Histology laboratories set tissue samples in paraffin by hand, one mould at a time, all day.
We want a heated embedding station for the bench, 2,000 a year.

1. We make laboratory instruments, mostly in sheet metal. Our deburring tumbler takes only small pieces, and final assembly is by hand with ordinary tools.
2. With its lids shut it fits a space 620 mm wide, 700 mm deep and 430 mm high. Two people carry it, so 30 kg at most.
3. The operator sits. The working surface is at most 100 mm above the bench, and the front edge bears 100 N from resting forearms.
4. It melts and holds 4 L of paraffin, ready when the shift starts with nobody there before. The filling lid stays open by itself. Solids are strained out, and the strainer comes out without tools.
5. The hand that holds a mould (usually 50 x 37 mm) also starts the wax, with 4 N at most. The flow is adjustable and stops on release. Our foot pedal, with a 9-pin D-sub plug, must work too.
6. It keeps 120 cassettes of 40 x 27 x 6 mm in melted wax and, separately, empty moulds warm. Both are covered, and opened with one hand.
7. It warms six forceps with tips up to 6 mm wide.
8. One mould can be chilled beside the warm surface, to fix the tissue in place.
9. Warm areas are set separately, from 50 to 75 °C.
10. Spilt wax drains away from the work surface. At least 0.6 L is collected and emptied without tools.
11. It runs from 120 V at 10 A at most, through a standard IEC C13 lead, earthed, to IEC 61010-1. A failed temperature control must not overheat it.
12. A magnifier can be bolted on over the work area later.

## Design

**What the brief amounts to**

Four litres of wax weigh 4 x 0.78 = 3.1 kg. Melting them from cold takes about 3.1 x (45 x 2.5 + 200) = 970 kJ, or 46 minutes at 350 W before losses. The controller therefore needs a clock that starts the heating before work. The other hard limits are the low working surface and one-handed dispensing.

**1. Wax above, hands below**

The tank lies across the upper rear, over the electronics. Its floor is at 284 mm and the nozzle's tip at 154 mm, so even a nearly empty tank gives 130 mm of head: 780 x 9.81 x 0.13 = 1.0 kPa. A full one gives 1.6 kPa.
- A tank at working level would need a heated pump with seals in hot wax.
- A tank beside the trays is too wide. The two wells span 521 mm, and a tank flange of 154 mm makes 675 mm against 620.

The tank measures 456 x 128 x 84 mm inside and holds 4.8 L to the rim. Four litres stand about 14 mm below it. A blocked strainer keeps that wax over its own rim, which is only 10 mm high, so a steel strap carries a knob whose head begins at 362 mm, 8 mm above the wax. A strainer left standing on the tank's floor, out of its seat, is 10.5 mm higher. The lid's liner has a hole for the knob, so the lid shuts even then, as long as the strainer is over its seat. Elsewhere on the floor it props the lid open.

**2. A working surface 88 mm high**

Upwards from the bench come 20 mm of foot, 5.4 mm of air over the floor's hatch cover, a 6 mm heater, the 45.5 mm deep wells and 11 mm for their rims and lids. The wells and the work plate stand on 55 mm glass-filled nylon spacers, which keep heat out of the floor.

**3. A steel frame under plastic skins**

Two supports and three rails of 1.9 mm galvanised steel carry the tank and the dispensing arm. The hood can then come off with both still in place. The skins are PC-ABS: 3 mm weighs 3.5 kg/m², where 1.2 mm steel weighs 9.4. The tank's surround is polycarbonate, because it touches the hot flange. The deck touches the wells' hot flanges too: its creep up to the cut-outs' 95 °C must be worked out, or it becomes polycarbonate as well.

**4. The mould opens the valve**

A tap would need the second hand. Here the mould pushes back a plate on a lever, a microswitch trips, and the controller opens a normally closed 24 V valve.
- The plate hangs 13 mm behind the nozzle's axis. Measured 10 mm above its lower edge, it moves 2.7 mm to trip and 6.3 mm in all, so wax lands 16 to 19 mm inside the edge of a 37 mm mould.
- The spring gives 0.56 N/mm x 10.5 mm = 5.9 N on a 10 mm arm. At 45.5 mm below the pivot that is 1.3 N, rising to an estimated 1.9 N with the switch. At the plate's top edge it is 1.9 x 45.5 / 30.5 = 2.8 N.
- The plate can be set up to 8 mm lower. At 10 mm lower it folds back, for work with the pedal.
- The valve sits under the hood because its coil reaches 236 mm, and the arm is only 212 mm high.
- A stainless needle in the heated outlet block sets the flow over two turns.

**5. Trays and lids under an overhang**

Each tray is 173 x 213 x 46 mm inside and stands on its well's heated floor. Clear of the round corners, 6 x 5 - 4 = 26 cassettes lie in a layer, so five layers hold 130 in 30 mm of depth.

A one-piece lid is 239 mm long and would strike the hood, whose underside starts at 177 mm. Three leaves fold like a tent, with the knee at 163 mm. The front edge runs on stubs in the deck's tracks.

**6. Warm forceps, cold spot**

The 11.1 mm work plate is too thin to hold forceps. A separate aluminium block has six 7 mm holes, 34 mm deep, leaning 9 degrees outward past the arm. It lifts 49 mm and leaves sideways.

The cold spot is a 70 x 58 mm aluminium block on a 30 W Peltier module with a finned sink and fan. The plastic front separates it from the hot plate.

**7. Where spilt wax goes**

Grooves lead to eight 4 mm drains over two drawers. With a drawer out, a hand could reach the plate's 120 V heater above it, so each drawer slides in a steel tunnel: its two guides, with a roof and a rear wall welded to them. The guides' screws earth it through the chassis. Its widest gap, 11 mm beside the guides' flared ends, is too narrow for a 12 mm test finger. The drain tubes reach through 10 mm holes in the roof and end 26.5 mm below the heater. The heater's bare back warms the roof; how warm the drawers then stay is to be tested. Silicone seals the seams round the plate and cold spot.

**8. Heat that fails safe**

Each zone has its own sensor. Every mains heater also has a 95 °C cut-out in series, and both 24 V heaters have thermal fuses. Tank, wells, work plate and rear panel each have an earth stud. Heaters take 350 + 2 x 130 + 180 + 30 = 820 W. The 24 V loads are 85 W, or about 100 W at the inlet, so the total is 920 W, 7.7 A.

**Making it, at 2,000 a year**
- Housing, lids and small handles: injection moulding. Walls are mostly 2.5 to 3.5 mm, with draft and cored bosses. The lids' tracks are undercuts and are routed afterwards.
- Tank, wells, trays and drawer pans: deep drawing, with corner radii of about a third of the depth or more.
- Frame and lever pieces, drawer tunnels and the strainer's strap: laser and press brake, with clinch nuts where a spanner can't reach. Each tunnel is spot-welded to its two guides.
- Rear panel: turret punch, with 120 louvres formed in it.
- The stop strip, service cover, air scoop, tray grips, strainer's strap, lever, lever bracket and pressure plate are tumbled. The chassis' front edge, the floor cover, the tunnels, the rear panel, the arm beam and the lid liner are too large, so a cutter breaks their edges, and the trimmed rims of trays and drawer pans.
- Work plate, cold spot, outlet block and forceps block: milled aluminium. Needle, nozzle, outlet and filter body: turned.
- Bought: valve, heaters, friction hinges, screen, switch, supply, fan, Peltier module, C14 inlet, D-sub socket, feet and fasteners.

**Order of assembly**
1. Press nuts and studs into the sheets. Fit feet, drawer tunnels, controller, supply and fan.
2. Mount the cooler stack, wells and work plate with their heaters.
3. Add deck and front, run the sealant, and put in trays and tray lids.
4. Stand up the supports. Build the dispenser on the bench, lower it in, and add the top rail.
5. Fit surround and tank, then test for leaks as far as the shut valve.
6. Fit arm cover, needle and knob. Lower the hood over the arm and wire up.
7. Close the rear panel. Add the filter, tank lid, forceps block and drawers.
8. Test earth, insulation and the needle's seal, and calibrate.

**Check against the brief**
1. Volume: the processes above suit 2,000 a year. Shop: whether the tumbler takes the 248 mm stop strip is to be asked.
2. Size: met, 560 x 621 x 385 mm. The open tank lid reaches 66 mm behind the rear panel and 556 mm high. Mass: expected 19 to 28 kg, to be weighed.
3. Working height: met, 88 mm. The forearm rests rise to about 105 mm; the buyer must say whether the 100 mm limit covers them. Forearm load: to be tested; it goes down four spacers.
4. Tank: met, 4.8 L. Warm-up with losses: to be tested. The clock that starts it isn't in the model yet. Lid: met; its weight gives about 0.6 N m at most, against 1.0 N m of hinge friction. Strainer: its knob stands clear of the wax and needs no tool, but the pull, about 18 N by estimate, is to be tested. Pulling it from a full, hot tank, and the solids that then slip to the valve, are to be tested. If they can hold its seat open, it needs a second strainer ahead of it.
5. Push: 2.8 N by estimate, to be tested. Flow range: to be tested. Clean stop: to be tested, since the tube after the valve holds about 5 mL that may drip. Pedal: socket fitted; the wiring still needs the pedal's pin-out from the buyer.
6. Cassettes: met, 130 against 120. Moulds: they have the second tray, with its own heater. One-handed lids: about 5.5 N by estimate, to be tested.
7. Forceps: met, six 7 mm holes.
8. Chilling: a mould fits; the temperature is to be tested, with the hot plate only 10 mm behind.
9. Separate settings, 50 to 75 °C: each area has its own heater, sensor and output; the controller's software must still give the range. Evenness to be tested.
10. Waste: 0.70 L fits below the drawers' screw holes, and both pull right out by hand. To be tested, since wax that sets may heap up under the drains.
11. Current: met, 7.7 A. IEC 61010-1: to be tested, also with a test finger in the drawers' tunnels. Cut-outs: to be tested.
12. Magnifier: three blanked M4 points on the arm; the load is to be tested.

**Trade-offs I accept**
- A flat tray lid lies at dead centre, so the handle must be lifted before it is pushed.
- A folded lid uncovers about 130 of the tray's 213 mm. For the rest it lifts off; whether one hand can do that is to be tested.
- With the pedal in use the plate folds away but the lever stays, 17 mm above the work plate.
- At its lowest setting the pressure plate can tip about 11 degrees, or 15 with all the play at its pin, before it bears on the lever.

design.py (build123d, millimetres) builds the pieces and their assembly, and ends with product, the parts list, where each made piece names the folder of its shop programs. Its other words: bodies: what moves as one, the first standing still; joins: how the copies of a body hold; joints: a tree, each at 0 in the pose drawn; after: joints that move first; holds_by: the pair that keeps a setting, or hand, or load; lifts_off: kept on by its weight, or free to be pulled out; loose: taken away before the rest moves; flexible: thin and springy; stops: copies that meet at the end of a range; loops: pins that close a linkage; followers: pushed along until they touch; springs: their two ends; cables: drawn only; order: each copy with the way it comes from, and how far; show: about six seconds of the product at work; comes_out: pulls right out; along: threaded on before the wire is fixed; in_place: wound, tied or threaded where it sits; carries: the load of its use; yearly: how many are made in a year; spec: the ratings, loads, sizes and flows of such a product; turn: leaves its place by turning. Part 1 of 4:

FILE: design.py
"""Heated paraffin embedding station. The rear faces -y; the user stands at +y."""
from math import acos, atan2, cos, degrees, hypot, radians, sin, sqrt, tan

from build123d import *


CUT, COMMON = Mode.SUBTRACT, Mode.INTERSECT
UP, DOWN, FORE, AFT, X_AXIS, BACK_X = (0, 0, 1), (0, 0, -1), (0, 1, 0), (0, -1, 0), (1, 0, 0), (-1, 0, 0)
SIDES = (-1, 1)

# Housing
HALF, DEPTH, BOTTOM, DECK, TOP = 280, 600, 20, 88, 383
WALL, THIN_WALL, DECK_WALL = 3, 2.5, 3.5
DRAFT = 0.5  # side walls lean by this much
LEAN = tan(radians(DRAFT))
SHUT_OFF = 3  # the edges of a window in a side wall lean by this much, where the mould shuts on itself
HOOD_Z, NECK_Y, NECK_Z, BROW_Y, BROW_Z, FACE_ANGLE, CROWN_R = DECK + 0.2, 182, 177, 273, 211, 11.5, 55
FRONT_Y, FRONT_ANGLE = 545, 6.5
REST_X, REST_Z = (70, 260), 108
SCREEN, SCREEN_Z, SWITCH_X, SWITCH_Z, SWITCH_CUT = (86, 115), 281, -200, 302, (21, 37)
FEET = [(s * 262, y) for y in (142, 472) for s in SIDES]
BUMPERS = [(s * 264, 20) for s in SIDES]

# Steel frame
FRAME_T, BRACKET_T, PANEL_T = 1.9, 1.52, 1.21
FLOOR = BOTTOM + FRAME_T
CHASSIS_X, CHASSIS_Y = 275, 588
SPACER, SINK_SPACER = 55, 45
LEVEL = FLOOR + SPACER  # underside of the work plate and of the wells' flanges
SUPPORT_X, SUPPORT_L = 236, 170
SUPPORT_BOLTS = [(252, 55), (252, 122)]
TANK_BOLTS = [(248, -30), (248, 30)]  # from the tank's middle
HOOD_BOLTS = [(256, 130), (256, 160)]  # x, z
RAIL_H, RAIL_BOLT_Y, RAIL_BOLT_Z, TOP_RAIL_Z, CROSS_RAIL_Y, BEAM_Z = 37.5, 14, (12, 24), 330, 20, 205
RAILS = [(0, TOP_RAIL_Z, 1), (CROSS_RAIL_Y, BEAM_Z, 1), (SUPPORT_L - CROSS_RAIL_Y, BEAM_Z, -1)]  # y, z, the way that the flange points
RAIL_BOLTS = [(y + way * RAIL_BOLT_Y, z + up) for y, z, way in RAILS for up in RAIL_BOLT_Z]
DECK_BOSSES = [(s * 267, y) for y in (100, 520) for s in SIDES]
FRONT_BOSSES = [(s * x, y) for x, y in ((266, 568), (60, 578)) for s in SIDES]
INSERT_D, INSERT_L, STANDOFF_D = 5, 8, 4.2
CLINCH = {3: (4.2, 6.3, 1.5), 4: (5.4, 7.9, 2)}  # self-clinching nuts by thread: shank, body, height
M3_CLEAR, M4_CLEAR, M5_CLEAR = 3.4, 4.5, 5.5
FLOOR_COVER, WELL_HATCH, CUP_HATCH = (516, 214), (156, 196), (96, 70)  # the wells' heaters are changed from below
FLOOR_COVER_BOLTS = [(s * x, y) for x in (66, 250) for y in (240, 366) for s in SIDES]

# Rear panel
PANEL_X, PANEL_Z, PANEL_NOTCH_Z, PANEL_R = 279, (21, 380), 367.5, 4
LOUVRE, LOUVRE_PITCH, LOUVRE_COUNT, LOUVRE_Z = (32, 8.5, 4), (43.2, 12), (12, 10), 167.5
EDGE_X, EDGE_Z = 269.5, (112.5, 217.5, 322.5)
LOW_BOLTS = [(s * x, 28) for x in (75, 200) for s in SIDES]
HIGH_Z, HIGH_X, STRIP_BOLT_X = 357, 221.5, 75
PANEL_BOLTS = LOW_BOLTS + [(s * EDGE_X, z) for z in EDGE_Z for s in SIDES] + [(s * HIGH_X, HIGH_Z) for s in SIDES]
STRIP_BOLTS = [(s * STRIP_BOLT_X, HIGH_Z) for s in SIDES]
STRIP_X, STRIP_Z, STRIP_REACH = 124, (351, 368.5), 20
INLET_AT, INLET_WINDOW, INLET_CUT = (235, 65.5), (33, 35), (27.5, 30)
PEDAL_AT, PEDAL_WINDOW, PEDAL_CUT, PEDAL_PITCH = (-207.5, 47), (35, 16), (19, 10.5), 25  # D-sub 9
SERVICE_AT, SERVICE_COVER = (-234.5, 42), (17, 31)
SERVICE_WINDOW, SERVICE_CUT = (11, 11), (9, 9)
SERVICE_BOLTS = [(SERVICE_AT[0], SERVICE_AT[1] + s * 10) for s in SIDES]

# Tank lid
LID_X, LID_Y, LID_Z, LID_NOTCH, LID_GAP, FINGER_GAP = 259.5, 190, (370, 385), (58, 14), 1.5, 11
HINGE_X, HINGE, HINGE_T, KNUCKLE_R, HINGE_PITCH = 160, (40, 24), 1.5, 2.25, (28, 16)
HINGE_NOTCH = (42, 356)  # width and lower edge, in the rear panel
HINGE_BOLT_X = [s * HINGE_X + k * HINGE_PITCH[0] / 2 for s in SIDES for k in SIDES]
LINER_Y, LINER_Z, LINER_BOLTS = (4, 162), 371, [(x, y) for x in (-190, -65, 65, 190) for y in (45, 140)]
LINER_HOLE = 32  # clears the knob of a filter that is over its seat but not in it

# Drawn pans: inside length, width and depth, corner and floor radius, sheet, flange and its corner radius
TANK = dict(size=(456, 128, 84), corner=28, floor=10, t=1.9, flange=(513, 154, 6))  # 4.8 L to the rim
WELL = dict(size=(176, 216, 45.5), corner=28, floor=8, t=1.52, flange=(198, 238, 6))
TRAY = dict(size=(173, 213, 46), corner=26.5, floor=9, t=0.91, flange=(188, 228, 34))
CUP = dict(size=(101, 75, 38), corner=12.5, floor=4.5, t=1.21, flange=(114, 108, 8))
PAN = dict(size=(142.5, 158.5, 24), corner=8, floor=4, t=0.76, flange=None)
LIP_R = 6
TANK_Y, TANK_Z = 89, 368
SURROUND_Z = TANK_Z - TANK["t"]
SUPPORT_Z = SURROUND_Z - WALL
TANK_SCREWS = [(s * x, y) for x, y in TANK_BOLTS for s in SIDES]
KERB_Y, KERB_Z, LAP_Y, LAP_Z = 5.5, TANK_Z + 1.5, -1.8, PANEL_NOTCH_Z + 0.2
GUARD_Y = TANK_Y + TANK["flange"][1] / 2 + 1  # plastic ribs part the lid's finger pocket from hot metal
GRIP, GRIP_Z = (60, 16), (-20, 1.5)  # a tray's finger tabs: length and reach; foot and top, from the rim

# Deck
BAY_X, BAY_Y, BAY, LEDGE_Z = 161.5, 303, (200, 240), 82
BAY_BOLTS = [(i * 91.5, k * 111.5) for i in SIDES for k in SIDES]
WELL_SCREWS = [(s * BAY_X + x, BAY_Y + y) for s in SIDES for x, y in BAY_BOLTS]
WELL_Z = LEVEL + WELL["t"]
TRAY_Z = WELL_Z - WELL["size"][2] + TRAY["t"] + TRAY["size"][2]
LEAF_X, LEAF_T, EAR_X, BARREL_X, BARREL_END, BARREL_DEPTH = 99.25, 3, 91, 72, 90.7, 13  # the knuckles show in the seams
LEAF_Y = (183.5, 240, 321.5, 419.5)  # rear edge, hinge, knee, front bead
LEAF_Z, LEAF_GAP, LEAF_PIN = DECK - LEAF_T, 1, (2.5, 20)
FOLD = round(degrees(atan2(LEAF_T + LEAF_GAP, LEAF_T) + acos(LEAF_T / hypot(LEAF_T + LEAF_GAP, LEAF_T))), 1)
KNEE = Vector(LEAF_Y[2] - LEAF_Y[1], 0).rotate(Axis.Z, FOLD)  # from the hinge, when folded
GATE_Y, GATE_L = LEAF_Y[1] + KNEE.X + sqrt((LEAF_Y[3] - LEAF_Y[2]) ** 2 - KNEE.Y**2), 7  # a folded lid lifts out of its tracks here
STUB, TRACK_X, TRACK_Y, TRACK_Z, TRACK_R = 2.5, 102.3, (GATE_Y - GATE_L / 2, LEAF_Y[3]), (82.5, 86.5), 6.35  # the tracks hold the lid's front edge down
FILLER, FILLER_Z = (75.8, 4), 144  # closes the hood's slot under the arm
SCAR, HOOD_SCAR_X = (6, 0.6), 44  # width and depth of the pockets that clear the gate scars under the hood and the handles
HANDLE, HANDLE_Y, HANDLE_BOLT_X = (188, 11, 14), 82.5, 50
HOLDER_Y, HOLDER, HOLDER_R, HOLDER_COVER = 354, (100, 74, 44), 12, (54, 3)
FORCEPS_X, FORCEPS_PITCH, FORCEPS_D, FORCEPS_MOUTH, FORCEPS_DEPTH, FORCEPS_ANGLE = 40, 22, 7, 10, 34, 9
CUP_BOLT_Y, CUP_Z = 48.5, LEVEL + CUP["t"]
HOLDER_Z = CUP_Z - CUP["size"][2]

# Work plate, cold spot and drawers
PLATE_X, PLATE_Y, NOTCH_X, NOTCH_Y, NOTCH_R = 260, (424, 544), 71, 504, 12
SEAM = 1.5  # round the plate and the cold spot, filled with sealant
GROOVE_W, GROOVE_DEPTH, GROOVE_INSET = 4.763, 2.5, 10
CROSS_X, RIB_Y, SUMP = (105, 148), (450, 461, 472, 483), (14, 445, 489)
DRAINS, DRAIN_D = [(s * x, y) for x in CROSS_X for y in (461, 510) for s in SIDES], 4
SPOUT, SPOUT_SEAT = (6.35, 1.2, 34), (6.4, 6)  # tube, wall and length; hole and its depth
PLATE_BOLTS = [(s * 238, y) for y in (446, 522) for s in SIDES]
COLD_Y, COLD, COLD_R, COLD_TOP, DISH = 543, (70, 58), 2, 87, (124, 72, 1.5)
SINK, FIN_X, FIN, PELTIER = (100, 60, 6), (3, 9, 15, 21, 33), (2, 19), (40, 4)
SINK_Z, COLD_BOLT_X = FLOOR + SINK_SPACER, 27
SINK_BOLTS = [(i * 43, k * 22) for i in SIDES for k in SIDES]
PROBE, PROBE_AT, CUTOUT_AT, PELTIER_LEAD_X = (3, 14), (10, -COLD[1] / 2, 3.5), (43, 5), -10  # the cold spot's sensor and the sink's thermostat
FAN, FAN_BOLTS = (60, 25), [(i * 25, k * 25) for i in SIDES for k in SIDES]
SCOOP, SCOOP_BOLTS = (96, 60, 13), [(i * 57, k * 20) for i in SIDES for k in SIDES]
DRAWER_X, DRAWER_Y, DRAWER_FRONT, DRAWER_BOLT = 154, 505, (163, 49), (50, 40)
PAN_X, PAN_Y = (v / 2 + PAN["t"] for v in PAN["size"][:2])
GUIDE_X, GUIDE_Y, GUIDE_H, GUIDE_BOLTS = PAN_X + 0.5, 66, 26, [(12, -39), (12, 39)]
FLARE, FLARE_ANGLE = 14, 35  # leads a drawer in
TUNNEL_X, TUNNEL_Y, TUNNEL_HOLE = 77, (423, 590), 10  # half its width; rear wall and front edge; holes for the drain spouts

# Dispenser arm
ARM_X, ARM_Y, ARM_Z, ARM_ANGLE = 38, 471, (178, 212), 6.5
BEAM_X, BEAM_Y, BEAM_BOLT_X, SIDE_BOLT_Z = 32, (20, 466), 45, 193
BEAM_BOLTS = [(s * BEAM_BOLT_X, y) for y, _ in RAIL_BOLTS[2::2] for s in SIDES]
INNER_X = BEAM_X - FRAME_T
BRIDGE_Y, BRIDGE_BOLT_Y, COVER_BOLTS = (285, 365), (312, 338), [(-14, 298), (14, 298), (0, 352)]
BLOCK_Y, BLOCK_Z, BLOCK_NOSE, BLOCK_BOLT_Y = (408, 440, 464), (180.5, 207), 11, (415, 433)
BLOCK_GAP = 2  # insulating washers part the hot block from the beam
BLOCK_X = INNER_X - BLOCK_GAP
NOZZLE_Y, NOZZLE_D, NOZZLE_Z, NOZZLE_BORE = 453, 10, 154, 3.5
NOZZLE_FLATS = (8, 7)  # across and long, for a spanner
NEEDLE_THREAD, SEAL_BORE, THREAD_L, KNOB, KNOB_Z, STEM_D, STEM_SEAT = (8, 1), 6, 6, (24, 14), 215, 6, 9.6
NEEDLE_STOP_Y, KNOB_HOLE = NOZZLE_Y - 9, (27, NOZZLE_Y - 2)
STEM_FLAT, KNOB_SCREW_Z = (2.5, 7.5), 5  # the flat: from the axis, and long
SEAL_LEAD = 30  # degrees, into the seal's bore
PORT_THREAD, PORT_L, UNION_L, FEED_D = (10, 1), 7, 18, 4
TUBE_D, TUBE_WALL, TUBE_R, TUBE_Z, SOCKET = 7.938, 0.9, 24, 189.5, 10  # 5/16 inch tube
VALVE_Y, VALVE_L, VALVE_LIFT, VALVE_SPACER, VALVE_BOLTS = 215, 60, 6, 20, [(-8, -7), (8, -7)]
VALVE_X, VALVE_SCREWS = INNER_X - VALVE_SPACER, [(VALVE_Y + y, TUBE_Z + z) for y, z in VALVE_BOLTS]
OUTLET_Y, OUTLET_L, FILTER_D, FILTER_SEAT, SEAT_LEAD = 114, 26, 28, (22, 12), (1.2, 1.5)
OUTLET_Z = TANK_Z - TANK["size"][2]
LAMPS = [(s * 20, 455) for s in SIDES]
LEVER_X, LEVER_Y, LEVER_PLAY = 22.5, 440, 0.6
PIVOT, STOP_PIN, FLAP_PIVOT, PIN_D, PIN_HOLE, STOP_D = (433, 155.5), (421.5, 155.5), (432, 121), 3, 3.1, 4.6
KNEE_Z, FLAP_Z, TAIL_Y, TAIL_Z, SPRING_AT = 125, 100, (417.5, 435.5), 161.5, (9, 423)
FLAP_SET, FLAP_DROP, CHEEK_R = 8, 10, 6.1  # the pressure plate is set up to 8 lower on the lever's cheeks; at 10 it folds back round their ends
WAVE = (0.2, 0.9)  # sheet and free height of the washers that hold it, with 20 N each
BRACKET_Z, CHEEK_X, STOP_HOLE = BLOCK_Z[0] - BRACKET_T, LEVER_X - BRACKET_T - LEVER_PLAY, (STOP_PIN[0], STOP_PIN[1] - (STOP_D - PIN_D) / 2)
BRACKET_BOLTS = [(s * SPRING_AT[0], y) for y in (SPRING_AT[1], 435) for s in SIDES]  # one head centres the spring
SPRING = dict(wire=0.6, outer=7.2, active_coils=7, free_length=28)
TRIP_SIZE, TRIP_Z, TRIP_TRAVEL = (5.8, 13, 6.5), TAIL_Z + 2.8, 2.4  # it trips after 0.8, and the lever lifts its button 2
TRIP_X, BUTTON_Y, TRIP_BOLT_Y, TRIP_BOLT_Z, TRIP_HOLE = BRACKET_T - LEVER_X + TRIP_SIZE[0] / 2, 419.5, (418.5, 425), TRIP_Z + 4.5, 2.8  # set in oversize holes

# Inside the power switch: in each pole the rocker drags a sprung plunger along a blade, which tips over its cradle onto the contact
THROW, ROCKER_Y, ROCKER_Z, SWITCH_FLOOR, POLE_X = 18, 14, -3, -22, 5
BLADE, BLADE_TILT, CRADLE_Z, CONTACT_Y = (4, 18, 0.8), 12, -19, (7.5, 9)
PLUNGER_D, PLUNGER_L, PLUNGER_LIFT, BORE_Z = 3, 7, 1.3, (-16, -2.5)
ROCKER_WIRE = 0.4  # each spring has 10 active coils, and is 10 long when free
NOSE_Z = (CRADLE_Z * cos(radians(BLADE_TILT)) + BLADE[2] + PLUNGER_D / 2) / cos(radians(BLADE_TILT + THROW / 2))
PLUNGER_Z = NOSE_Z + PLUNGER_L

# Electrics
SUPPLY_AT, SUPPLY, SUPPLY_BOLTS = (130, 90), (129, 97, 30), [(-32, 0), (32, 0)]
BOARD_AT, BOARD, BOARD_Z = (-130, 85), (200, 110, 1.6), BOTTOM + 10
BOARD_BOLTS = [(i * 95, k * 50) for i in SIDES for k in SIDES] + [(-8, 50), (6, -30)]
EARTH_STUDS = [(x, 26) for x in (212, 190, 168)]  # the first takes the inlet's earth alone
MAT_T, PLATE_MAT_T, FOIL_T = 6, 1.5, 0.6
ZONES, POWER = ("Tank", "Left tray", "Right tray", "Plate", "Holder"), ("Block", "Tube", "Peltier")  # on mains, and on 24 V
INPUTS = [*(name + " sensor" for name in ZONES + POWER), "Lever", "Pedal"]
SIDE_PLUG_X = 89  # from here outward, plugs lie along y
TERMINALS = {  # pad 1 on the board, and the pitch
    **{name: (-82 + 28 * i, 46, 7.92) for i, name in enumerate(("Mains", *ZONES))},
    **{name: (-84 + 12 * i, -47, 2.5) for i, name in enumerate(INPUTS)},
    **{name: (40 + 15 * i, -47, 2) for i, name in enumerate(("Fan", "Lamp", "Valve"))},  # another series than the inputs, so that their leads can't be swapped
    **{name: (SIDE_PLUG_X, -33 + 13 * i, 3.96) for i, name in enumerate((*POWER, "Supply"))},
    "Screen": (-94, -30, 2.5), "Service": (-94, -12, 2.5),
}

FACE = Plane((0, BROW_Y, BROW_Z), (-1, 0, 0), (0, cos(radians(FACE_ANGLE)), sin(radians(FACE_ANGLE))))
SLOPE = Plane((0, ARM_Y, ARM_Z[0]), (1, 0, 0), (0, -sin(radians(ARM_ANGLE)), cos(radians(ARM_ANGLE))))


def face_y(z):
    return BROW_Y - (z - BROW_Z) * tan(radians(FACE_ANGLE))


def front_y(z):
    return DEPTH - (z - BOTTOM) * tan(radians(FRONT_ANGLE))


def arm_z(y):
    return ARM_Z[0] - (ARM_Y - y) * tan(radians(ARM_ANGLE))


# Features. Each adds to, or cuts from, the part that is being built.


def outline(corners):
    """A closed outline; a third number rounds that corner."""
    with BuildSketch() as sketch:
        Polygon(*[c[:2] for c in corners], align=None)
        for x, y, *r in corners:
            if r:
                fillet(sketch.vertices().sort_by_distance((x, y, 0))[0], r[0])
    return sketch.sketch


def pad(axis, corners, start, end, mode=Mode.ADD):
    """An outline on the other two axes, extruded along this one."""
    plane, way = {"x": (Plane.YZ, 1), "y": (Plane.XZ, -1), "z": (Plane.XY, 1)}[axis]
    extrude(plane.offset(way * start) * outline(corners), end - start, dir=plane.z_dir * way, mode=mode)


def slab(at, size, height, r=0, taper=0, way=UP, mode=Mode.ADD):
    """A rectangle with round corners, extruded from its middle point and narrowing by taper."""
    with BuildSketch(Plane(at, (1, 0, 0), way)) as sketch:
        RectangleRounded(*size, r) if r else Rectangle(*size)
    extrude(sketch.sketch, height, taper=taper, mode=mode)


def post(at, d, length, way=UP, taper=0, mode=Mode.ADD):
    with BuildSketch(Plane(at, z_dir=way)) as sketch:
        Circle(d / 2)
    extrude(sketch.sketch, length, taper=taper, mode=mode)


def holes(points, d, depth, way=UP):
    add([Solid.make_cylinder(d / 2, depth, Plane(p, z_dir=way)) for p in points], mode=CUT)


def turned(corners, mode=Mode.ADD):
    """An outline of (diameter, z), revolved about z."""
    revolve(Plane.XZ * outline([(d / 2, *rest) for d, *rest in corners]), Axis.Z, mode=mode)


def folded(axis, line, t, start, end):
    """A sheet to the left of a line; the inside radius of its bends is t."""
    line = [Vector(p) for p in line]
    left = [(b - a).normalized().rotate(Axis.Z, 90) for a, b in zip(line, line[1:])]
    near, far = [], []
    for p, a, b in zip(line, [None, *left], [*left, None]):
        q = p + ((a + b) / (1 + a.dot(b)) if a and b else a or b) * t
        radii = ([2 * t], [t])[:: 1 if a.cross(b).Z > 0 else -1] if a and b else ([], [])
        near.append((p.X, p.Y, *radii[0]))
        far.append((q.X, q.Y, *radii[1]))
    pad(axis, near + far[::-1], start, end)


def insert_boss(x, y, top):
    """Takes a heat-set insert, and stands on a spacer."""
    post((x, y, top), 9.5, top - LEVEL, DOWN, 1)
    post((x, y, LEVEL), INSERT_D, INSERT_L + 0.5, mode=CUT)


# Moulded housing. A *_form is the outer skin, or with an inset the room inside it, whose corners are round.


def hood_form(inset=0):
    rise = (BROW_Z - NECK_Z) / (BROW_Y - NECK_Y)
    lift = inset * (hypot(1, rise) - rise)
    brow = BROW_Z + lift
    top = [TOP, TOP] if not inset else [TOP - 2.4, TOP - 2.4 - face_y(TOP) * LEAN]
    with BuildPart() as part:
        pad("x", [(-inset, HOOD_Z - inset), (NECK_Y - inset, HOOD_Z - inset), (NECK_Y - inset, NECK_Z + lift, 1 + inset),
                  (face_y(brow) - inset, brow, 6.5 - inset), (face_y(top[1]) - inset, top[1], CROWN_R - inset), (-inset, top[0])], -HALF, HALF)
        pad("z", [(s * (HALF - inset - y * LEAN), y) for s, y in ((-1, -9), (1, -9), (1, 300), (-1, 300))], 0, 400, COMMON)
        cheeks = part.faces().sort_by(Axis.X)
        fillet([e for f in (cheeks[0], cheeks[-1]) for e in f.edges() if e.center().Y > 1 and e.center().Z > DECK + 1], inset / 2 or 2.5)
    return part.part


def lid_opening():
    with BuildPart() as part:
        slab((0, LID_Y / 2 - 10, TOP - 8), (2 * (LID_X + LID_GAP), LID_Y + 2 * LID_GAP + 20), 9, r=9.5)
    return part.part


def hood_windows():
    with BuildPart() as part:
        slab((0, face_y(SCREEN_Z) + 15, SCREEN_Z - 0.3), (SCREEN[0] + 1.6, SCREEN[1] - 0.2), 32, r=2, taper=1, way=AFT)
        slab((SWITCH_X, face_y(SWITCH_Z) + 8, SWITCH_Z), (SWITCH_CUT[0] + 0.5, SWITCH_CUT[1] + 0.5), 17, taper=1, way=AFT)
        slab((0, BROW_Y + 2, 146.5), (2 * ARM_X + 2.4, 134), 100, taper=DRAFT, way=AFT)  # open below, so that the hood lifts off the arm
    return part.part


def make_hood():
    with BuildPart() as part:
        add(hood_form())
        add([hood_form(WALL), lid_opening(), hood_windows()], mode=CUT)
        for s in SIDES:
            for x, z in HOOD_BOLTS:  # bosses
                post((s * x, NECK_Y - WALL, z), 8.5, NECK_Y - WALL - SUPPORT_L, AFT, 1)
                post((s * x, SUPPORT_L, z), 2.8, NECK_Y - WALL - SUPPORT_L, FORE, DRAFT, CUT)
    return part.part


def deck_form(inset=0):
    with BuildPart() as part:
        slab((0, FRONT_Y / 2, BOTTOM), (2 * (HALF - inset), FRONT_Y - 2 * inset), DECK - inset - BOTTOM, taper=DRAFT)
        if inset:
            fillet(part.edges().filter_by(lambda e: e.center().Z > BOTTOM + 1), inset / 3)
        else:
            fillet(part.edges().group_by(Axis.Z)[-1].filter_by(Axis.Y), 2)
            slab((0, NECK_Y - FILLER[1] / 2, DECK), FILLER, FILLER_Z - DECK, taper=DRAFT)
        floor = WELL_Z if inset else LEDGE_Z
        for s in SIDES:
            slab((s * BAY_X, BAY_Y + 2, DECK), (BAY[0] + 2 * inset + 0.2, BAY[1] + 2 * inset + 4), DECK - floor, taper=1, way=DOWN, mode=CUT)
            if not inset:
                for x, y in BAY_BOLTS:
                    post((s * BAY_X + x, BAY_Y + y, LEDGE_Z), 9, 2.25, DOWN, 45, CUT)
                slab((s * BAY_X, GATE_Y, DECK), (2 * TRACK_X - 0.2, GATE_L), 2, taper=1, way=DOWN, mode=CUT)
                slab((s * HOOD_SCAR_X, NECK_Y - FILLER[1] / 2, DECK), (SCAR[0], FILLER[1]), SCAR[1], 0.5, 3, DOWN, CUT)
                for k in SIDES:  # ribs keep the rear leaf in its place
                    slab((s * BAY_X + k * (BAY[0] / 2 - 2), LEAF_Y[1] + 4.5, LEDGE_Z), (5, 2.4), 2.5, taper=1)
        slab((0, HOLDER_Y, DECK), (HOLDER[0] + 4 + 2 * inset, HOLDER[1] + 4 + 2 * inset), DECK - CUP_Z, 10 + inset, 1, DOWN, CUT)
        if inset:
            fillet([e for wire in part.faces().sort_by(Axis.Z)[-1].inner_wires() for e in wire.edges()], inset / 3)
    return part.part


def end_window(y, length, top):
    """Leaves the walls of deck and front a narrow return"""
    with BuildPart() as part:
        slab((0, y, BOTTOM), (2 * (HALF - DECK_WALL), length), top - BOTTOM, taper=SHUT_OFF)
    return part.part


def deck_windows():
    """Open at both ends, under the hood, and round the work plate."""
    grown = (DECK - LEVEL) * tan(radians(SHUT_OFF))
    with BuildPart() as part:
        add([end_window(y, 32, DECK - DECK_WALL) for y in (0, FRONT_Y)])
        slab((0, 80, LEVEL), (2 * (LID_X + 2.5), 2 * (NECK_Y - 90)), 12, 6, SHUT_OFF)
        slab((0, PLATE_Y[0] - SEAM + 65, LEVEL), (2 * (PLATE_X + SEAM + grown) + 0.4, 130 + 2 * grown), 12, taper=SHUT_OFF)
    return part.part


def make_deck(milled=True):
    with BuildPart() as part:
        add(deck_form())
        add([deck_form(DECK_WALL), deck_windows()], mode=CUT)
        for s in SIDES:
            slab((s * BAY_X, BAY_Y, LEVEL), (BAY[0] - 9.8, BAY[1] - 9.8), 6, 35, 1, mode=CUT)
            if milled:
                slab((s * BAY_X, sum(TRACK_Y) / 2, TRACK_Z[0]), (2 * TRACK_X, TRACK_Y[1] - TRACK_Y[0] + 2 * TRACK_R), TRACK_Z[1] - TRACK_Z[0], TRACK_R, mode=CUT)
        holes([(x, y, LEVEL) for x, y in WELL_SCREWS], M4_CLEAR, 6)
        for x, y in DECK_BOSSES:
            insert_boss(x, y, DECK - DECK_WALL)
    return part.part


def front_form(inset=0):
    def section(front, r_front, back, *r_back):
        return [(FRONT_Y + inset, BOTTOM), (DEPTH - inset, BOTTOM), (front_y(front - inset) - inset, front - inset, r_front - inset),
                (FRONT_Y + inset + (back - inset - BOTTOM) * LEAN, back - inset, *r_back)]

    with BuildPart() as rest:
        pad("x", section(94, 24, REST_Z, 8 - inset), *REST_X)
        pad("y", [(REST_X[0] + inset, 70), (REST_X[1] - inset, 70), (REST_X[1] - inset - 5, 120), (REST_X[0] + inset + 5, 120)], FRONT_Y - 1, DEPTH, COMMON)
        ends = rest.faces().sort_by(Axis.X)
        fillet([e for f in (ends[0], ends[-1]) for e in f.edges() if e.center().Z > 70.1], 5 - inset)
    with BuildPart() as tongue:
        gap = inset + SEAM - (DECK - BOTTOM) * LEAN
        slab((0, NOTCH_Y + 35, BOTTOM), (2 * (NOTCH_X - gap), 70 - 2 * gap), DECK - inset - BOTTOM, NOTCH_R - gap, DRAFT)
        if inset:
            fillet(tongue.edges().group_by(Axis.Z)[-1], inset / 3)
    with BuildPart() as part:
        pad("x", section(DECK, 13, DECK), -HALF, HALF)
        pad("y", [(s * (HALF - inset - (z - BOTTOM) * LEAN), z) for s, z in ((-1, 0), (1, 0), (1, 99), (-1, 99))], FRONT_Y - 1, DEPTH + 1, COMMON)
        ends = part.faces().sort_by(Axis.X)
        faces = [ends[0], ends[-1], *part.faces().sort_by(Axis.Y)[:bool(inset)]]
        fillet([e for f in faces for e in f.edges() if e.center().Z > BOTTOM + 1 and e.center().Y > FRONT_Y + 2], inset / 3 or 2)
        add([rest.part, mirror(rest.part, Plane.YZ, mode=Mode.PRIVATE), tongue.part])
        slab((0, COLD_Y + 4, DECK - inset), (DISH[0] + inset / 2, DISH[1] + inset / 2), DISH[2], 12 + inset / 4, 45, DOWN, CUT)
    return part.part


def front_window():
    return end_window(FRONT_Y - 18, 56, LEVEL)


def make_front():
    with BuildPart() as part:
        add(front_form())
        add([front_form(WALL), front_window()], mode=CUT)
        slab((0, COLD_Y, LEVEL), (COLD[0] + 2 * SEAM, COLD[1] + 2 * SEAM), 12, COLD_R + SEAM, 1, mode=CUT)
        for s in SIDES:
            slab((s * DRAWER_X, DEPTH - 5, BOTTOM), (DRAWER_FRONT[0] + 1.5, 20), DRAWER_FRONT[1] + 0.5 - BOTTOM, taper=DRAFT, mode=CUT)
        for x, y in FRONT_BOSSES:
            insert_boss(x, y, DECK - WALL)
    return part.part


def surround_form(inset=0):
    """The recess that the lid lies in. Its rear kerb stands above the tank's rim, and laps over the rear panel."""
    y, z = KERB_Y + inset, KERB_Z if inset else LAP_Z
    with BuildPart() as part:
        slab((0, LID_Y / 2 - 10, TOP - 4.5), (2 * (LID_X + LID_GAP + WALL - inset), LID_Y + 20 + 2 * (LID_GAP + WALL - inset)), TOP - 4.5 - SUPPORT_Z - inset, 12.5 - inset, 1, DOWN)
        pad("x", [(-40, z - 10), (y + 10 * tan(radians(1)), z - 10), (y, z, *[WALL / 2] * (not inset)), (-40, z)], -HALF, HALF, CUT)
        fillet(part.edges().group_by(Axis.Z)[0], inset / 2 or WALL)
    return part.part


def surround_rear():
    """The open side, behind the walls' leaning ends."""
    with BuildPart() as part:
        pad("x", [(-60, LAP_Z), (0.2, LAP_Z), (0.2 + (TOP - LAP_Z) * tan(radians(SHUT_OFF)), TOP), (-60, TOP)], -2 * HALF, 2 * HALF)
    return part.part


def make_tank_surround():
    with BuildPart() as part:
        add(surround_form())
        add([surround_form(WALL), surround_rear()], mode=CUT)
        inner, outer, end = HINGE_X - HINGE_NOTCH[0] / 2, HINGE_X + HINGE_NOTCH[0] / 2, LID_X - 3
        for a, b in ((-end, -outer), (-inner, inner), (outer, end)):
            pad("x", [(LAP_Y, LAP_Z), (1, LAP_Z), (1, KERB_Z), (LAP_Y, KERB_Z)], a, b)
        slab((0, GUARD_Y + 1, SURROUND_Z), (2 * LID_NOTCH[0], 2), KERB_Z - SURROUND_Z, taper=1)
        slab((0, TANK_Y, SURROUND_Z), (TANK["size"][0] + 11, TANK["size"][1] + 11), WALL, TANK["corner"] + 5.5, 1, DOWN, CUT)
        holes([(x, TANK_Y + y, SUPPORT_Z) for x, y in TANK_SCREWS], M4_CLEAR, WALL)
    return part.part


def lid_form(inset=0):
    height = LID_Z[1] - LID_Z[0] - inset
    x, y, notch_x, notch_y = LID_X - inset, LID_Y - inset, LID_NOTCH[0] + inset, LID_Y - LID_NOTCH[1] - inset
    with BuildPart() as part:
        extrude(Plane.XY.offset(LID_Z[0]) * outline([(-x, inset), (x, inset), (x, y, 8 - inset), (notch_x, y, 4 - inset), (notch_x, notch_y, 3 + inset),
                (-notch_x, notch_y, 3 + inset), (-notch_x, y, 4 - inset), (-x, y, 8 - inset)]), height, taper=1)
        if inset:
            fillet(part.edges().filter_by(lambda e: e.center().Z > LID_Z[0] + 1 and (e.center().Y < 2 * inset or e.center().Z > LID_Z[1] - 2 * inset)), inset / 2)
        else:
            slab((0, 0, LID_Z[0]), (2 * LID_X, 2 * THIN_WALL), THIN_WALL, taper=1)  # drip lip
            for s in SIDES:
                slab((s * (LID_X - 1.25), 0, LID_Z[0]), (THIN_WALL, 2 * THIN_WALL), 8, taper=1)
                slab((s * HINGE_X, 0, LID_Z[0]), (HINGE[0] + 7, 2 * THIN_WALL), height, taper=1)
    return part.part


def lid_windows():
    with BuildPart() as part:
        for s in SIDES:
            slab((s * HINGE_X, 0, LID_Z[0]), (HINGE_NOTCH[0], 10), LID_Z[1] - LID_Z[0] - THIN_WALL, taper=SHUT_OFF)
        slab((0, LID_Y - LID_NOTCH[1], LID_Z[0]), (2 * LID_NOTCH[0] - 16, 8), FINGER_GAP, taper=SHUT_OFF)  # a fingertip hooks under here
    return part.part


def make_tank_lid():
    with BuildPart() as part:
        add(lid_form())
        add([lid_form(THIN_WALL), lid_windows()], mode=CUT)
        slab((0, GUARD_Y - 2, LID_Z[1] - THIN_WALL), (2 * LID_NOTCH[0], 1.6), LID_Z[1] - THIN_WALL - LID_Z[0], taper=1, way=DOWN)
        for x, y in LINER_BOLTS:
            length = LID_Z[1] - THIN_WALL - LINER_Z - BRACKET_T
            post((x, y, LID_Z[1] - THIN_WALL), 6.5, length, DOWN, 1)
            post((x, y, LINER_Z + BRACKET_T), 2.4, length, taper=DRAFT, mode=CUT)
    return part.part


def arm_form(inset=0):
    low = ARM_Z[0] - 40
    with BuildPart() as part:
        slab((0, (ARM_Y + 150) / 2, low), (2 * (ARM_X - inset), ARM_Y - 150 - 2 * inset), ARM_Z[1] - inset - low, 4.5 - inset, DRAFT)
        fillet(part.edges().group_by(Axis.Z)[-1], 3.5 - inset)
        if not inset:  # the tails pass under the overhang; their ends lean for the mould
            pad("x", [(140, low), (NECK_Y - 6.5, low), (NECK_Y - 4, NECK_Z + 5), (BROW_Y - 12, BROW_Z - 3.5), (BROW_Y - 11.3, 220), (140, 220)], -50, 50, CUT)
    return part.part


def make_arm_cover():
    with BuildPart() as part:
        add(arm_form())
        add(arm_form(THIN_WALL), mode=CUT)
        split(bisect_by=SLOPE)
        for x, y in COVER_BOLTS:
            post((x, y, ARM_Z[1] - THIN_WALL), 8, ARM_Z[1] - THIN_WALL - BLOCK_Z[1], DOWN, 2)
        holes([(x, y, BLOCK_Z[1]) for x, y in COVER_BOLTS], M4_CLEAR, 6)
        post((0, KNOB_HOLE[1], BLOCK_Z[1]), KNOB_HOLE[0], 6, taper=1, mode=CUT)
    return part.part


def knob_form():
    with BuildPart() as part:
        post((0, 0, 0), KNOB[0], KNOB[1], taper=2)
        fillet(part.edges().sort_by(Axis.Z)[-1], 1.5)
        for place in PolarLocations(KNOB[0] / 2 + 0.7, 16):
            post(place.position + (0, 0, KNOB[1]), 4, KNOB[1], DOWN, 2, CUT)
    return part.part


def make_metering_knob(drilled=True):
    with BuildPart() as part:
        add(knob_form())
        turned([(10.5, 0), (18, 0), (17.4, 11.5), (11, 11.5)], CUT)
        slab((0, -7, 11.5), (5.4, 5.5), 11.5, taper=DRAFT, way=DOWN)  # takes the set screw
        post((0, 0, 0), STEM_D - 0.4, KNOB[1] - THIN_WALL, taper=1, mode=CUT)
        if drilled:
            holes([(0, 0, 0)], STEM_D, STEM_SEAT)
            holes([(0, 0, KNOB_SCREW_Z)], 3, KNOB[0], AFT)
    return part.part


# Folding tray lid: lifting the handle raises the knee, and a push then folds it. Each leaf has its origin on a hinge axis, the rear leaf on its front one and the others on their rear one, which lies in its underside.


def barrel(y, x0, x1):
    for s in SIDES:
        post((s * x0, y, 0), 2 * LEAF_T, x1 - x0, (s, 0, 0))


def pin_holes(places, x, d, depth):
    for s in SIDES:
        holes([(s * x, y, 0) for y in places], d, depth, (-s, 0, 0))


def make_rear_leaf(drilled=True):
    rear = LEAF_Y[0] - LEAF_Y[1] + LEAF_T
    with BuildPart() as part:
        pad("z", [(-LEAF_X, rear), (LEAF_X, rear), (LEAF_X, 0), (EAR_X, 0), (EAR_X, -LEAF_T - LEAF_GAP), (-EAR_X, -LEAF_T - LEAF_GAP), (-EAR_X, 0), (-LEAF_X, 0)], 0, LEAF_T)
        pad("x", [(rear - LEAF_T, 0), (rear, 0), (rear, LEAF_T), (rear - LEAF_T, LEAF_T)], -LEAF_X, LEAF_X)
        barrel(0, EAR_X, LEAF_X)
        barrel(rear, EAR_X, LEAF_X)
        if drilled:
            pin_holes([0], LEAF_X, LEAF_PIN[0], LEAF_X - EAR_X)
    return part.part


def make_middle_leaf(drilled=True):
    length, x = LEAF_Y[2] - LEAF_Y[1], BARREL_END
    half = [(x, 0), (x, 4.5), (LEAF_X, 4.5), (LEAF_X, length - 3.5), (x, length - 3.5), (x, length), (BARREL_X, length), (BARREL_X, length - LEAF_GAP / 2)]
    with BuildPart() as part:
        post((-x, 0, 0), 2 * LEAF_T, 2 * x, (1, 0, 0))
        split(bisect_by=Plane.XY)
        pad("z", half + [(-a, b) for a, b in half[::-1]], 0, LEAF_T)
        barrel(0, BARREL_X, x)
        barrel(length, BARREL_X, x)
        if drilled:
            pin_holes([0, length], x, LEAF_PIN[0] + 0.2, BARREL_DEPTH)
    return part.part


def make_front_leaf(drilled=True):
    length, x = LEAF_Y[3] - LEAF_Y[2], BARREL_X - 0.3
    half = [(x, LEAF_GAP / 2), (x, 3.5), (EAR_X, 3.5), (EAR_X, 0), (LEAF_X, 0), (LEAF_X, length)]
    with BuildPart() as part:
        post((-LEAF_X, length, 0), 2 * LEAF_T, 2 * LEAF_X, (1, 0, 0))
        split(bisect_by=Plane.XY)
        pad("z", half + [(-a, b) for a, b in half[::-1]], 0, LEAF_T)
        barrel(0, EAR_X, LEAF_X)
        barrel(length, EAR_X, LEAF_X)
        for s in SIDES:  # run in the deck's tracks
            post((s * LEAF_X, length, 0), STUB, STUB, (s, 0, 0))
        holes([(s * HANDLE_BOLT_X, HANDLE_Y, 0) for s in SIDES], M3_CLEAR, LEAF_T)
        slab((0, HANDLE_Y, LEAF_T), (SCAR[0], HANDLE[1]), SCAR[1], 0.5, 3, DOWN, CUT)
        if drilled:
            pin_holes([0], LEAF_X, LEAF_PIN[0], LEAF_X - EAR_X)
    return part.part


def handle_form(inset=0):
    length, width, height = HANDLE
    r = ((length / 2) ** 2 + (height - 5) ** 2) / (2 * (height - 5))
    with BuildPart() as part:
        slab((0, 0, 0), (length - 2 * inset, width - 2 * inset), height + 1, 4 - inset, 2)
        post((0, -width, height - r), 2 * (r - inset), 2 * width, FORE, mode=COMMON)
        if inset:
            for s in SIDES:  # webs for the screws
                pad("y", [(s * HANDLE_BOLT_X + x, z) for x, z in ((-3, 0), (3, 0), (3.3, height), (-3.3, height))], -width, width, CUT)
            fillet(part.edges().filter_by(lambda e: e.center().Z > 2 and (e.geom_type != GeomType.LINE or abs(e.center().X) < length / 3 or abs(e.center().Y) < 1)), inset / 2)
        else:
            fillet(part.faces().sort_by(Axis.Z)[-1].edges(), 1.5)
    return part.part


def make_lid_handle():
    with BuildPart() as part:
        add(handle_form())
        add(handle_form(2), mode=CUT)
        for s in SIDES:
            post((s * HANDLE_BOLT_X, 0, 0), 2.4, 9, taper=DRAFT, mode=CUT)
    return part.part


def drawer_form(inset=0):
    low, high = BOTTOM - 2 * inset, DRAWER_FRONT[1] - inset
    lip = low + (DEPTH - CHASSIS_Y) * tan(radians(SHUT_OFF))
    with BuildPart() as part:
        slab((0, CHASSIS_Y, high / 2), (DRAWER_FRONT[0] - 2 * inset, high), 14, taper=1, way=FORE)
        pad("x", [(CHASSIS_Y, low), (front_y(lip) - inset, lip), (front_y(60) - inset, 60), (CHASSIS_Y, 60)], -99, 99, COMMON)
        if inset:
            fillet(part.edges().filter_by(lambda e: e.center().Y > CHASSIS_Y + 1), inset / 3)
    return part.part


def make_drawer_front():
    """Open below, for the fingers."""
    x, z = DRAWER_BOLT
    with BuildPart() as part:
        add(drawer_form())
        add(drawer_form(THIN_WALL), mode=CUT)
        for s in SIDES:
            post((s * x, front_y(z) - 1.5, z), 6.5, front_y(z) - 1.5 - DRAWER_Y - PAN_Y, AFT, 1)
            post((s * x, DRAWER_Y + PAN_Y, z), 2.4, 10, FORE, DRAFT, CUT)
    return part.part


# Drawn pans, with the origin in the top of the rim


def pan_form(size, corner, floor, t, flange, grown=0):
    """The punch that draws a pan; grown by t it is the hollow of the die."""
    with BuildPart() as part:
        slab((0, 0, 10), (size[0] + 2 * grown, size[1] + 2 * grown), size[2] + 10 + grown, corner + grown, way=DOWN)
        fillet(part.edges().group_by(Axis.Z)[0], floor + grown)
        lip = 0 if flange else LIP_R + 2  # without a flange, the wall is trimmed below the die's radius
        slab((0, 0, lip - grown), (size[0] + 90, size[1] + 90), 20)
        fillet([e for e in part.edges() if abs(e.center().Z - lip + grown) < 0.01 and abs(e.center().X) < size[0] / 2 + 9 and abs(e.center().Y) < size[1] / 2 + 9], LIP_R - grown)
    return part.part


def drawn(pan):
    add(pan_form(**pan, grown=pan["t"]))
    add(pan_form(**pan), mode=CUT)
    *size, r = pan["flange"] or (300, 300, 0)
    slab((0, 0, 0), size, 100, r, way=DOWN, mode=COMMON)


def make_tank():
    with BuildPart() as part:
        drawn(TANK)
        holes([(x, y, 0) for x, y in TANK_SCREWS], M4_CLEAR, 3, DOWN)
        holes([(0, OUTLET_Y - TANK_Y, 0)], FILTER_D, 90, DOWN)
    return part.part


def make_well():
    with BuildPart() as part:
        drawn(WELL)
        holes([(x, y, 0) for x, y in BAY_BOLTS], M4_CLEAR, 3, DOWN)
    return part.part


def make_tray():
    with BuildPart() as part:
        drawn(TRAY)
    return part.part


def make_holder_well():
    with BuildPart() as part:
        drawn(CUP)
        holes([(0, s * CUP_BOLT_Y, 0) for s in SIDES], M4_CLEAR, 3, DOWN)
    return part.part


PAN_Z = FLOOR + PAN["t"] + PAN["size"][2]


def make_drawer_pan():
    with BuildPart() as part:
        drawn(PAN)
        holes([(s * DRAWER_BOLT[0], PAN_Y, DRAWER_BOLT[1] - PAN_Z) for s in SIDES], M3_CLEAR, 2, AFT)
    return part.part


# Sheet metal. A *_NUTS list gives each clinch nut's thread, its seat and the way that it faces.


def spread(centre, points):
    return [(centre[0] + x, centre[1] + y) for x, y in points]


def nut_holes(seats, t=FRAME_T):
    for d, point, way in seats:
        holes([point], CLINCH[d][0], t, -Vector(way))


GUIDES = [Pos(s * DRAWER_X + k * GUIDE_X, DRAWER_Y, FLOOR) * Rot(0, 0, 90 - 90 * k) for s in SIDES for k in SIDES]
CUP_SCREWS = [(0, HOLDER_Y + s * CUP_BOLT_Y) for s in SIDES]

SINK_SCREWS = spread((0, COLD_Y), SINK_BOLTS)
GUIDE_SCREWS = [tuple((place * Pos(*p)).position)[:2] for place in GUIDES for p in GUIDE_BOLTS]
UNDER_SCREWS = [(s * x, y) for s in SIDES for x, y in SUPPORT_BOLTS] + GUIDE_SCREWS + SINK_SCREWS + WELL_SCREWS + CUP_SCREWS + PLATE_BOLTS + DECK_BOSSES + FRONT_BOSSES
CHASSIS_NUTS = [(d, (x, FRAME_T, z), FORE) for d, bolts in ((4, LOW_BOLTS), (3, SERVICE_BOLTS)) for x, z in bolts] + [(4, (x, y, FLOOR), UP) for x, y in spread((0, COLD_Y), SCOOP_BOLTS) + FLOOR_COVER_BOLTS]
SUPPORT_NUTS = {s: [(4, (s * x, y, FLOOR + FRAME_T), UP) for x, y in SUPPORT_BOLTS] + [(4, (s * x, TANK_Y + y, SUPPORT_Z - FRAME_T), DOWN) for x, y in TANK_BOLTS]
                + [(4, (s * EDGE_X, FRAME_T, z), FORE) for z in EDGE_Z] for s in SIDES}
RAIL_NUTS = [(4, (s * (SUPPORT_X - FRAME_T), RAIL_BOLT_Y, z), (-s, 0, 0)) for s in SIDES for z in RAIL_BOLT_Z]
TOP_RAIL_NUTS = RAIL_NUTS + [(4, (s * x, FRAME_T, HIGH_Z - TOP_RAIL_Z), FORE) for x in (HIGH_X, STRIP_BOLT_X) for s in SIDES]
TOP_RAIL_NUTS += [(3, (x, FRAME_T, LID_Z[0] - HINGE_PITCH[1] / 2 - TOP_RAIL_Z), FORE) for x in HINGE_BOLT_X]
CROSS_RAIL_NUTS = RAIL_NUTS + [(4, (s * BEAM_BOLT_X, RAIL_BOLT_Y, FRAME_T), UP) for s in SIDES]
GUIDE_NUTS = [(4, (x, y, FRAME_T), UP) for x, y in GUIDE_BOLTS]
BRIDGE_NUTS = [(4, (s * (INNER_X - FRAME_T), y, SIDE_BOLT_Z), (-s, 0, 0)) for s in SIDES for y in BRIDGE_BOLT_Y] + [(4, (x, y, BLOCK_Z[1] - FRAME_T), DOWN) for x, y in COVER_BOLTS]
LINER_NUTS = [(3, (x, BRACKET_T, LID_Z[0] + HINGE_PITCH[1] / 2), FORE) for x in HINGE_BOLT_X]


def make_chassis():
    with BuildPart() as part:
        folded("y", [(-CHASSIS_X, 40), (-CHASSIS_X, BOTTOM), (CHASSIS_X, BOTTOM), (CHASSIS_X, 40)], FRAME_T, 5, CHASSIS_Y)
        folded("x", [(0, 90), (0, BOTTOM), (CHASSIS_Y, BOTTOM)], FRAME_T, -258, 258)
        for points, d in ((UNDER_SCREWS, M4_CLEAR), (FEET + BUMPERS + spread((0, COLD_Y), FAN_BOLTS), M5_CLEAR), (spread(SUPPLY_AT, SUPPLY_BOLTS), M3_CLEAR),
                          (EARTH_STUDS, 4), (spread(BOARD_AT, BOARD_BOLTS), STANDOFF_D), ([(0, COLD_Y)], FAN[0] - 4)):
            holes([(x, y, BOTTOM) for x, y in points], d, FRAME_T)
        holes([(PEDAL_AT[0] + s * PEDAL_PITCH / 2, 0, PEDAL_AT[1]) for s in SIDES], 3.1, FRAME_T, FORE)
        nut_holes(CHASSIS_NUTS)
        for (x, z), size in ((INLET_AT, INLET_CUT), (PEDAL_AT, PEDAL_CUT), (SERVICE_AT, SERVICE_CUT)):
            slab((x, 0, z), size, FRAME_T, 1, way=FORE, mode=CUT)
        for x, y, size in ((-BAY_X, BAY_Y, WELL_HATCH), (BAY_X, BAY_Y, WELL_HATCH), (0, HOLDER_Y, CUP_HATCH)):
            slab((x, y, BOTTOM), size, FRAME_T, 10, mode=CUT)
    return part.part


def make_floor_cover():
    with BuildPart() as part:
        slab((0, BAY_Y, 0), FLOOR_COVER, PANEL_T, 5)
        holes(FLOOR_COVER_BOLTS, M4_CLEAR, PANEL_T)
        holes(CUP_SCREWS, 9, PANEL_T)
    return part.part


def support(s):
    x, y = SUPPORT_X, SUPPORT_L
    with BuildPart() as part:
        folded("z", [(x + 38.5, y), (x, y), (x, 0), (x + 40.4, 0)], FRAME_T, 95, SUPPORT_Z - 16)
        folded("y", [(x + 24, SUPPORT_Z), (x, SUPPORT_Z), (x, FLOOR), (x + 24, FLOOR)], FRAME_T, 39, y - 34)
        pad("x", [(5, 300), (y - 5, 300), (y - 5, SUPPORT_Z - 4.5), (5, SUPPORT_Z - 4.5)], x, x + FRAME_T)
        nut_holes(SUPPORT_NUTS[1])
        holes([(a, 0, z) for a, z in HOOD_BOLTS], M4_CLEAR, y, FORE)
        holes([(a, 0, z) for a, z in HOOD_BOLTS], 14, FRAME_T, FORE)  # for the screwdriver
        holes([(x, b, z) for b, z in RAIL_BOLTS], M4_CLEAR, FRAME_T, (1, 0, 0))
    return part.part if s > 0 else part.part.mirror(Plane.YZ)


def make_left_support():
    return support(1)


def make_right_support():
    return support(-1)


def rail():
    x = SUPPORT_X
    folded("x", [(0, RAIL_H), (0, 0), (21, 0)], FRAME_T, 6 - x, x - 6)
    folded("z", [(-x, 21), (-x, 0), (x, 0), (x, 21)], FRAME_T, 5, 31)


def make_top_rail():
    with BuildPart() as part:
        rail()
        nut_holes(TOP_RAIL_NUTS)
    return part.part


def make_cross_rail():
    with BuildPart() as part:
        rail()
        nut_holes(CROSS_RAIL_NUTS)
    return part.part


def louvre_form():
    """The hood's ends are flat slopes"""
    l, w, h = LOUVRE
    with BuildPart() as part:
        pad("x", [(-w / 2, 0), (w / 2, 0), (-w / 2, h)], -l / 2, l / 2)
        pad("y", [(-l / 2, 0), (l / 2, 0), (l / 2 - h, h), (h - l / 2, h)], -w / 2, w / 2, COMMON)
    return part.part


PANEL_WINDOWS = [(INLET_AT, INLET_WINDOW), (PEDAL_AT, PEDAL_WINDOW), (SERVICE_AT, SERVICE_WINDOW)]


def make_rear_panel():
    x, notch = LID_X + LID_GAP, HINGE_NOTCH[0] / 2
    half = [(PANEL_X, PANEL_Z[0], PANEL_R), (PANEL_X, PANEL_Z[1], PANEL_R), (x, PANEL_Z[1], PANEL_R), (x, PANEL_NOTCH_Z, PANEL_R), (HINGE_X + notch, PANEL_NOTCH_Z),
            (HINGE_X + notch, HINGE_NOTCH[1]), (HINGE_X - notch, HINGE_NOTCH[1]), (HINGE_X - notch, PANEL_NOTCH_Z)]
    louvre = louvre_form()
    with BuildPart() as part:
        pad("z", half + [(-a, *rest) for a, *rest in half[::-1]], 0, PANEL_T)
        holes(PANEL_BOLTS + STRIP_BOLTS, M4_CLEAR, PANEL_T)
        holes(SERVICE_BOLTS, M3_CLEAR, PANEL_T)
        for at, size in PANEL_WINDOWS:
            slab(at, size, PANEL_T, mode=CUT)
        for z, mode in ((PANEL_T, Mode.ADD), (0, CUT)):
            with Locations((0, LOUVRE_Z, z)), GridLocations(*LOUVRE_PITCH, *LOUVRE_COUNT):
                add(louvre, mode=mode)
    return part.part


def make_stop_strip():
    with BuildPart() as part:
        folded("x", [(0, STRIP_Z[0]), (0, STRIP_Z[1]), (-STRIP_REACH, STRIP_Z[1])], FRAME_T, -STRIP_X, STRIP_X)
        fillet(part.edges().filter_by(Axis.Y).group_by(Axis.Z)[0] + part.edges().filter_by(Axis.Z).group_by(Axis.Y)[0], 3)
        holes([(x, 0, z) for x, z in STRIP_BOLTS], M4_CLEAR, FRAME_T, AFT)
    return part.part


def make_service_cover():
    with BuildPart() as part:
        slab((0, 0, 0), SERVICE_COVER, PANEL_T, 2.5)
        holes([(0, z - SERVICE_AT[1]) for _, z in SERVICE_BOLTS], M3_CLEAR, PANEL_T)
    return part.part


def make_lid_liner():
    with BuildPart() as part:
        slab((0, sum(LINER_Y) / 2, LINER_Z), (2 * LID_X - 8, LINER_Y[1] - LINER_Y[0]), BRACKET_T, 5)
        for s in SIDES:  # the hinges are screwed to these tabs
            folded("x", [(0, LID_Z[0] + HINGE[1] / 2), (0, LINER_Z), (9, LINER_Z)], BRACKET_T, s * HINGE_X - HINGE[0] / 2, s * HINGE_X + HINGE[0] / 2)
        nut_holes(LINER_NUTS, BRACKET_T)
        holes([(x, y, LINER_Z) for x, y in LINER_BOLTS], M3_CLEAR, BRACKET_T)
        holes([(0, OUTLET_Y, LINER_Z)], LINER_HOLE, BRACKET_T)
    return part.part


def make_drawer_guide():  # its lip keeps a drawn-out pan from tipping
    with BuildPart() as part:
        folded("y", [(-10, GUIDE_H), (0, GUIDE_H), (0, 4.5)], FRAME_T, 2 - GUIDE_Y, GUIDE_Y - 2)
        out = FLARE * tan(radians(FLARE_ANGLE))
        folded("z", [(out, GUIDE_Y + FLARE), (0, GUIDE_Y), (0, -GUIDE_Y), (out, -GUIDE_Y - FLARE)], FRAME_T, 4.5, GUIDE_H - 5)
        for x, y in GUIDE_BOLTS:
            folded("y", [(0, 9), (0, 0), (19, 0)], FRAME_T, y - 11, y + 11)
        nut_holes(GUIDE_NUTS)
    return part.part


def tunnel(s):
    """Roof and rear wall over a drawer's guides. They keep a hand off the plate's heater when the drawer is out."""
    roof = FLOOR + GUIDE_H + FRAME_T
    with BuildPart() as part:
        folded("x", [(TUNNEL_Y[0], FLOOR + 1), (TUNNEL_Y[0], roof), (TUNNEL_Y[1], roof)], PANEL_T, s * DRAWER_X - TUNNEL_X, s * DRAWER_X + TUNNEL_X)
        holes([(x, y, roof) for x, y in DRAINS if s * x > 0], TUNNEL_HOLE, PANEL_T)
    return part.part


def make_left_tunnel():
    return tunnel(1)


def make_right_tunnel():
    return tunnel(-1)


def make_tray_grip():
    with BuildPart() as part:
        folded("y", [(0, GRIP_Z[0]), (0, GRIP_Z[1]), (-GRIP[1], GRIP_Z[1])], BRACKET_T, -GRIP[0] / 2, GRIP[0] / 2)
        fillet(part.edges().filter_by(Axis.Z).group_by(Axis.X)[0], 5)
    return part.part


def make_air_scoop():
    x, y, z = SCOOP[0] / 2, SCOOP[1] / 2, -SCOOP[2]
    with BuildPart() as part:
        folded("y", [(x + 15, 0), (x - PANEL_T, 0), (x - PANEL_T, z + PANEL_T), (PANEL_T - x, z + PANEL_T), (PANEL_T - x, 0), (-x - 15, 0)], PANEL_T, -y, y)
        holes(SCOOP_BOLTS, M4_CLEAR, PANEL_T, DOWN)
    return part.part
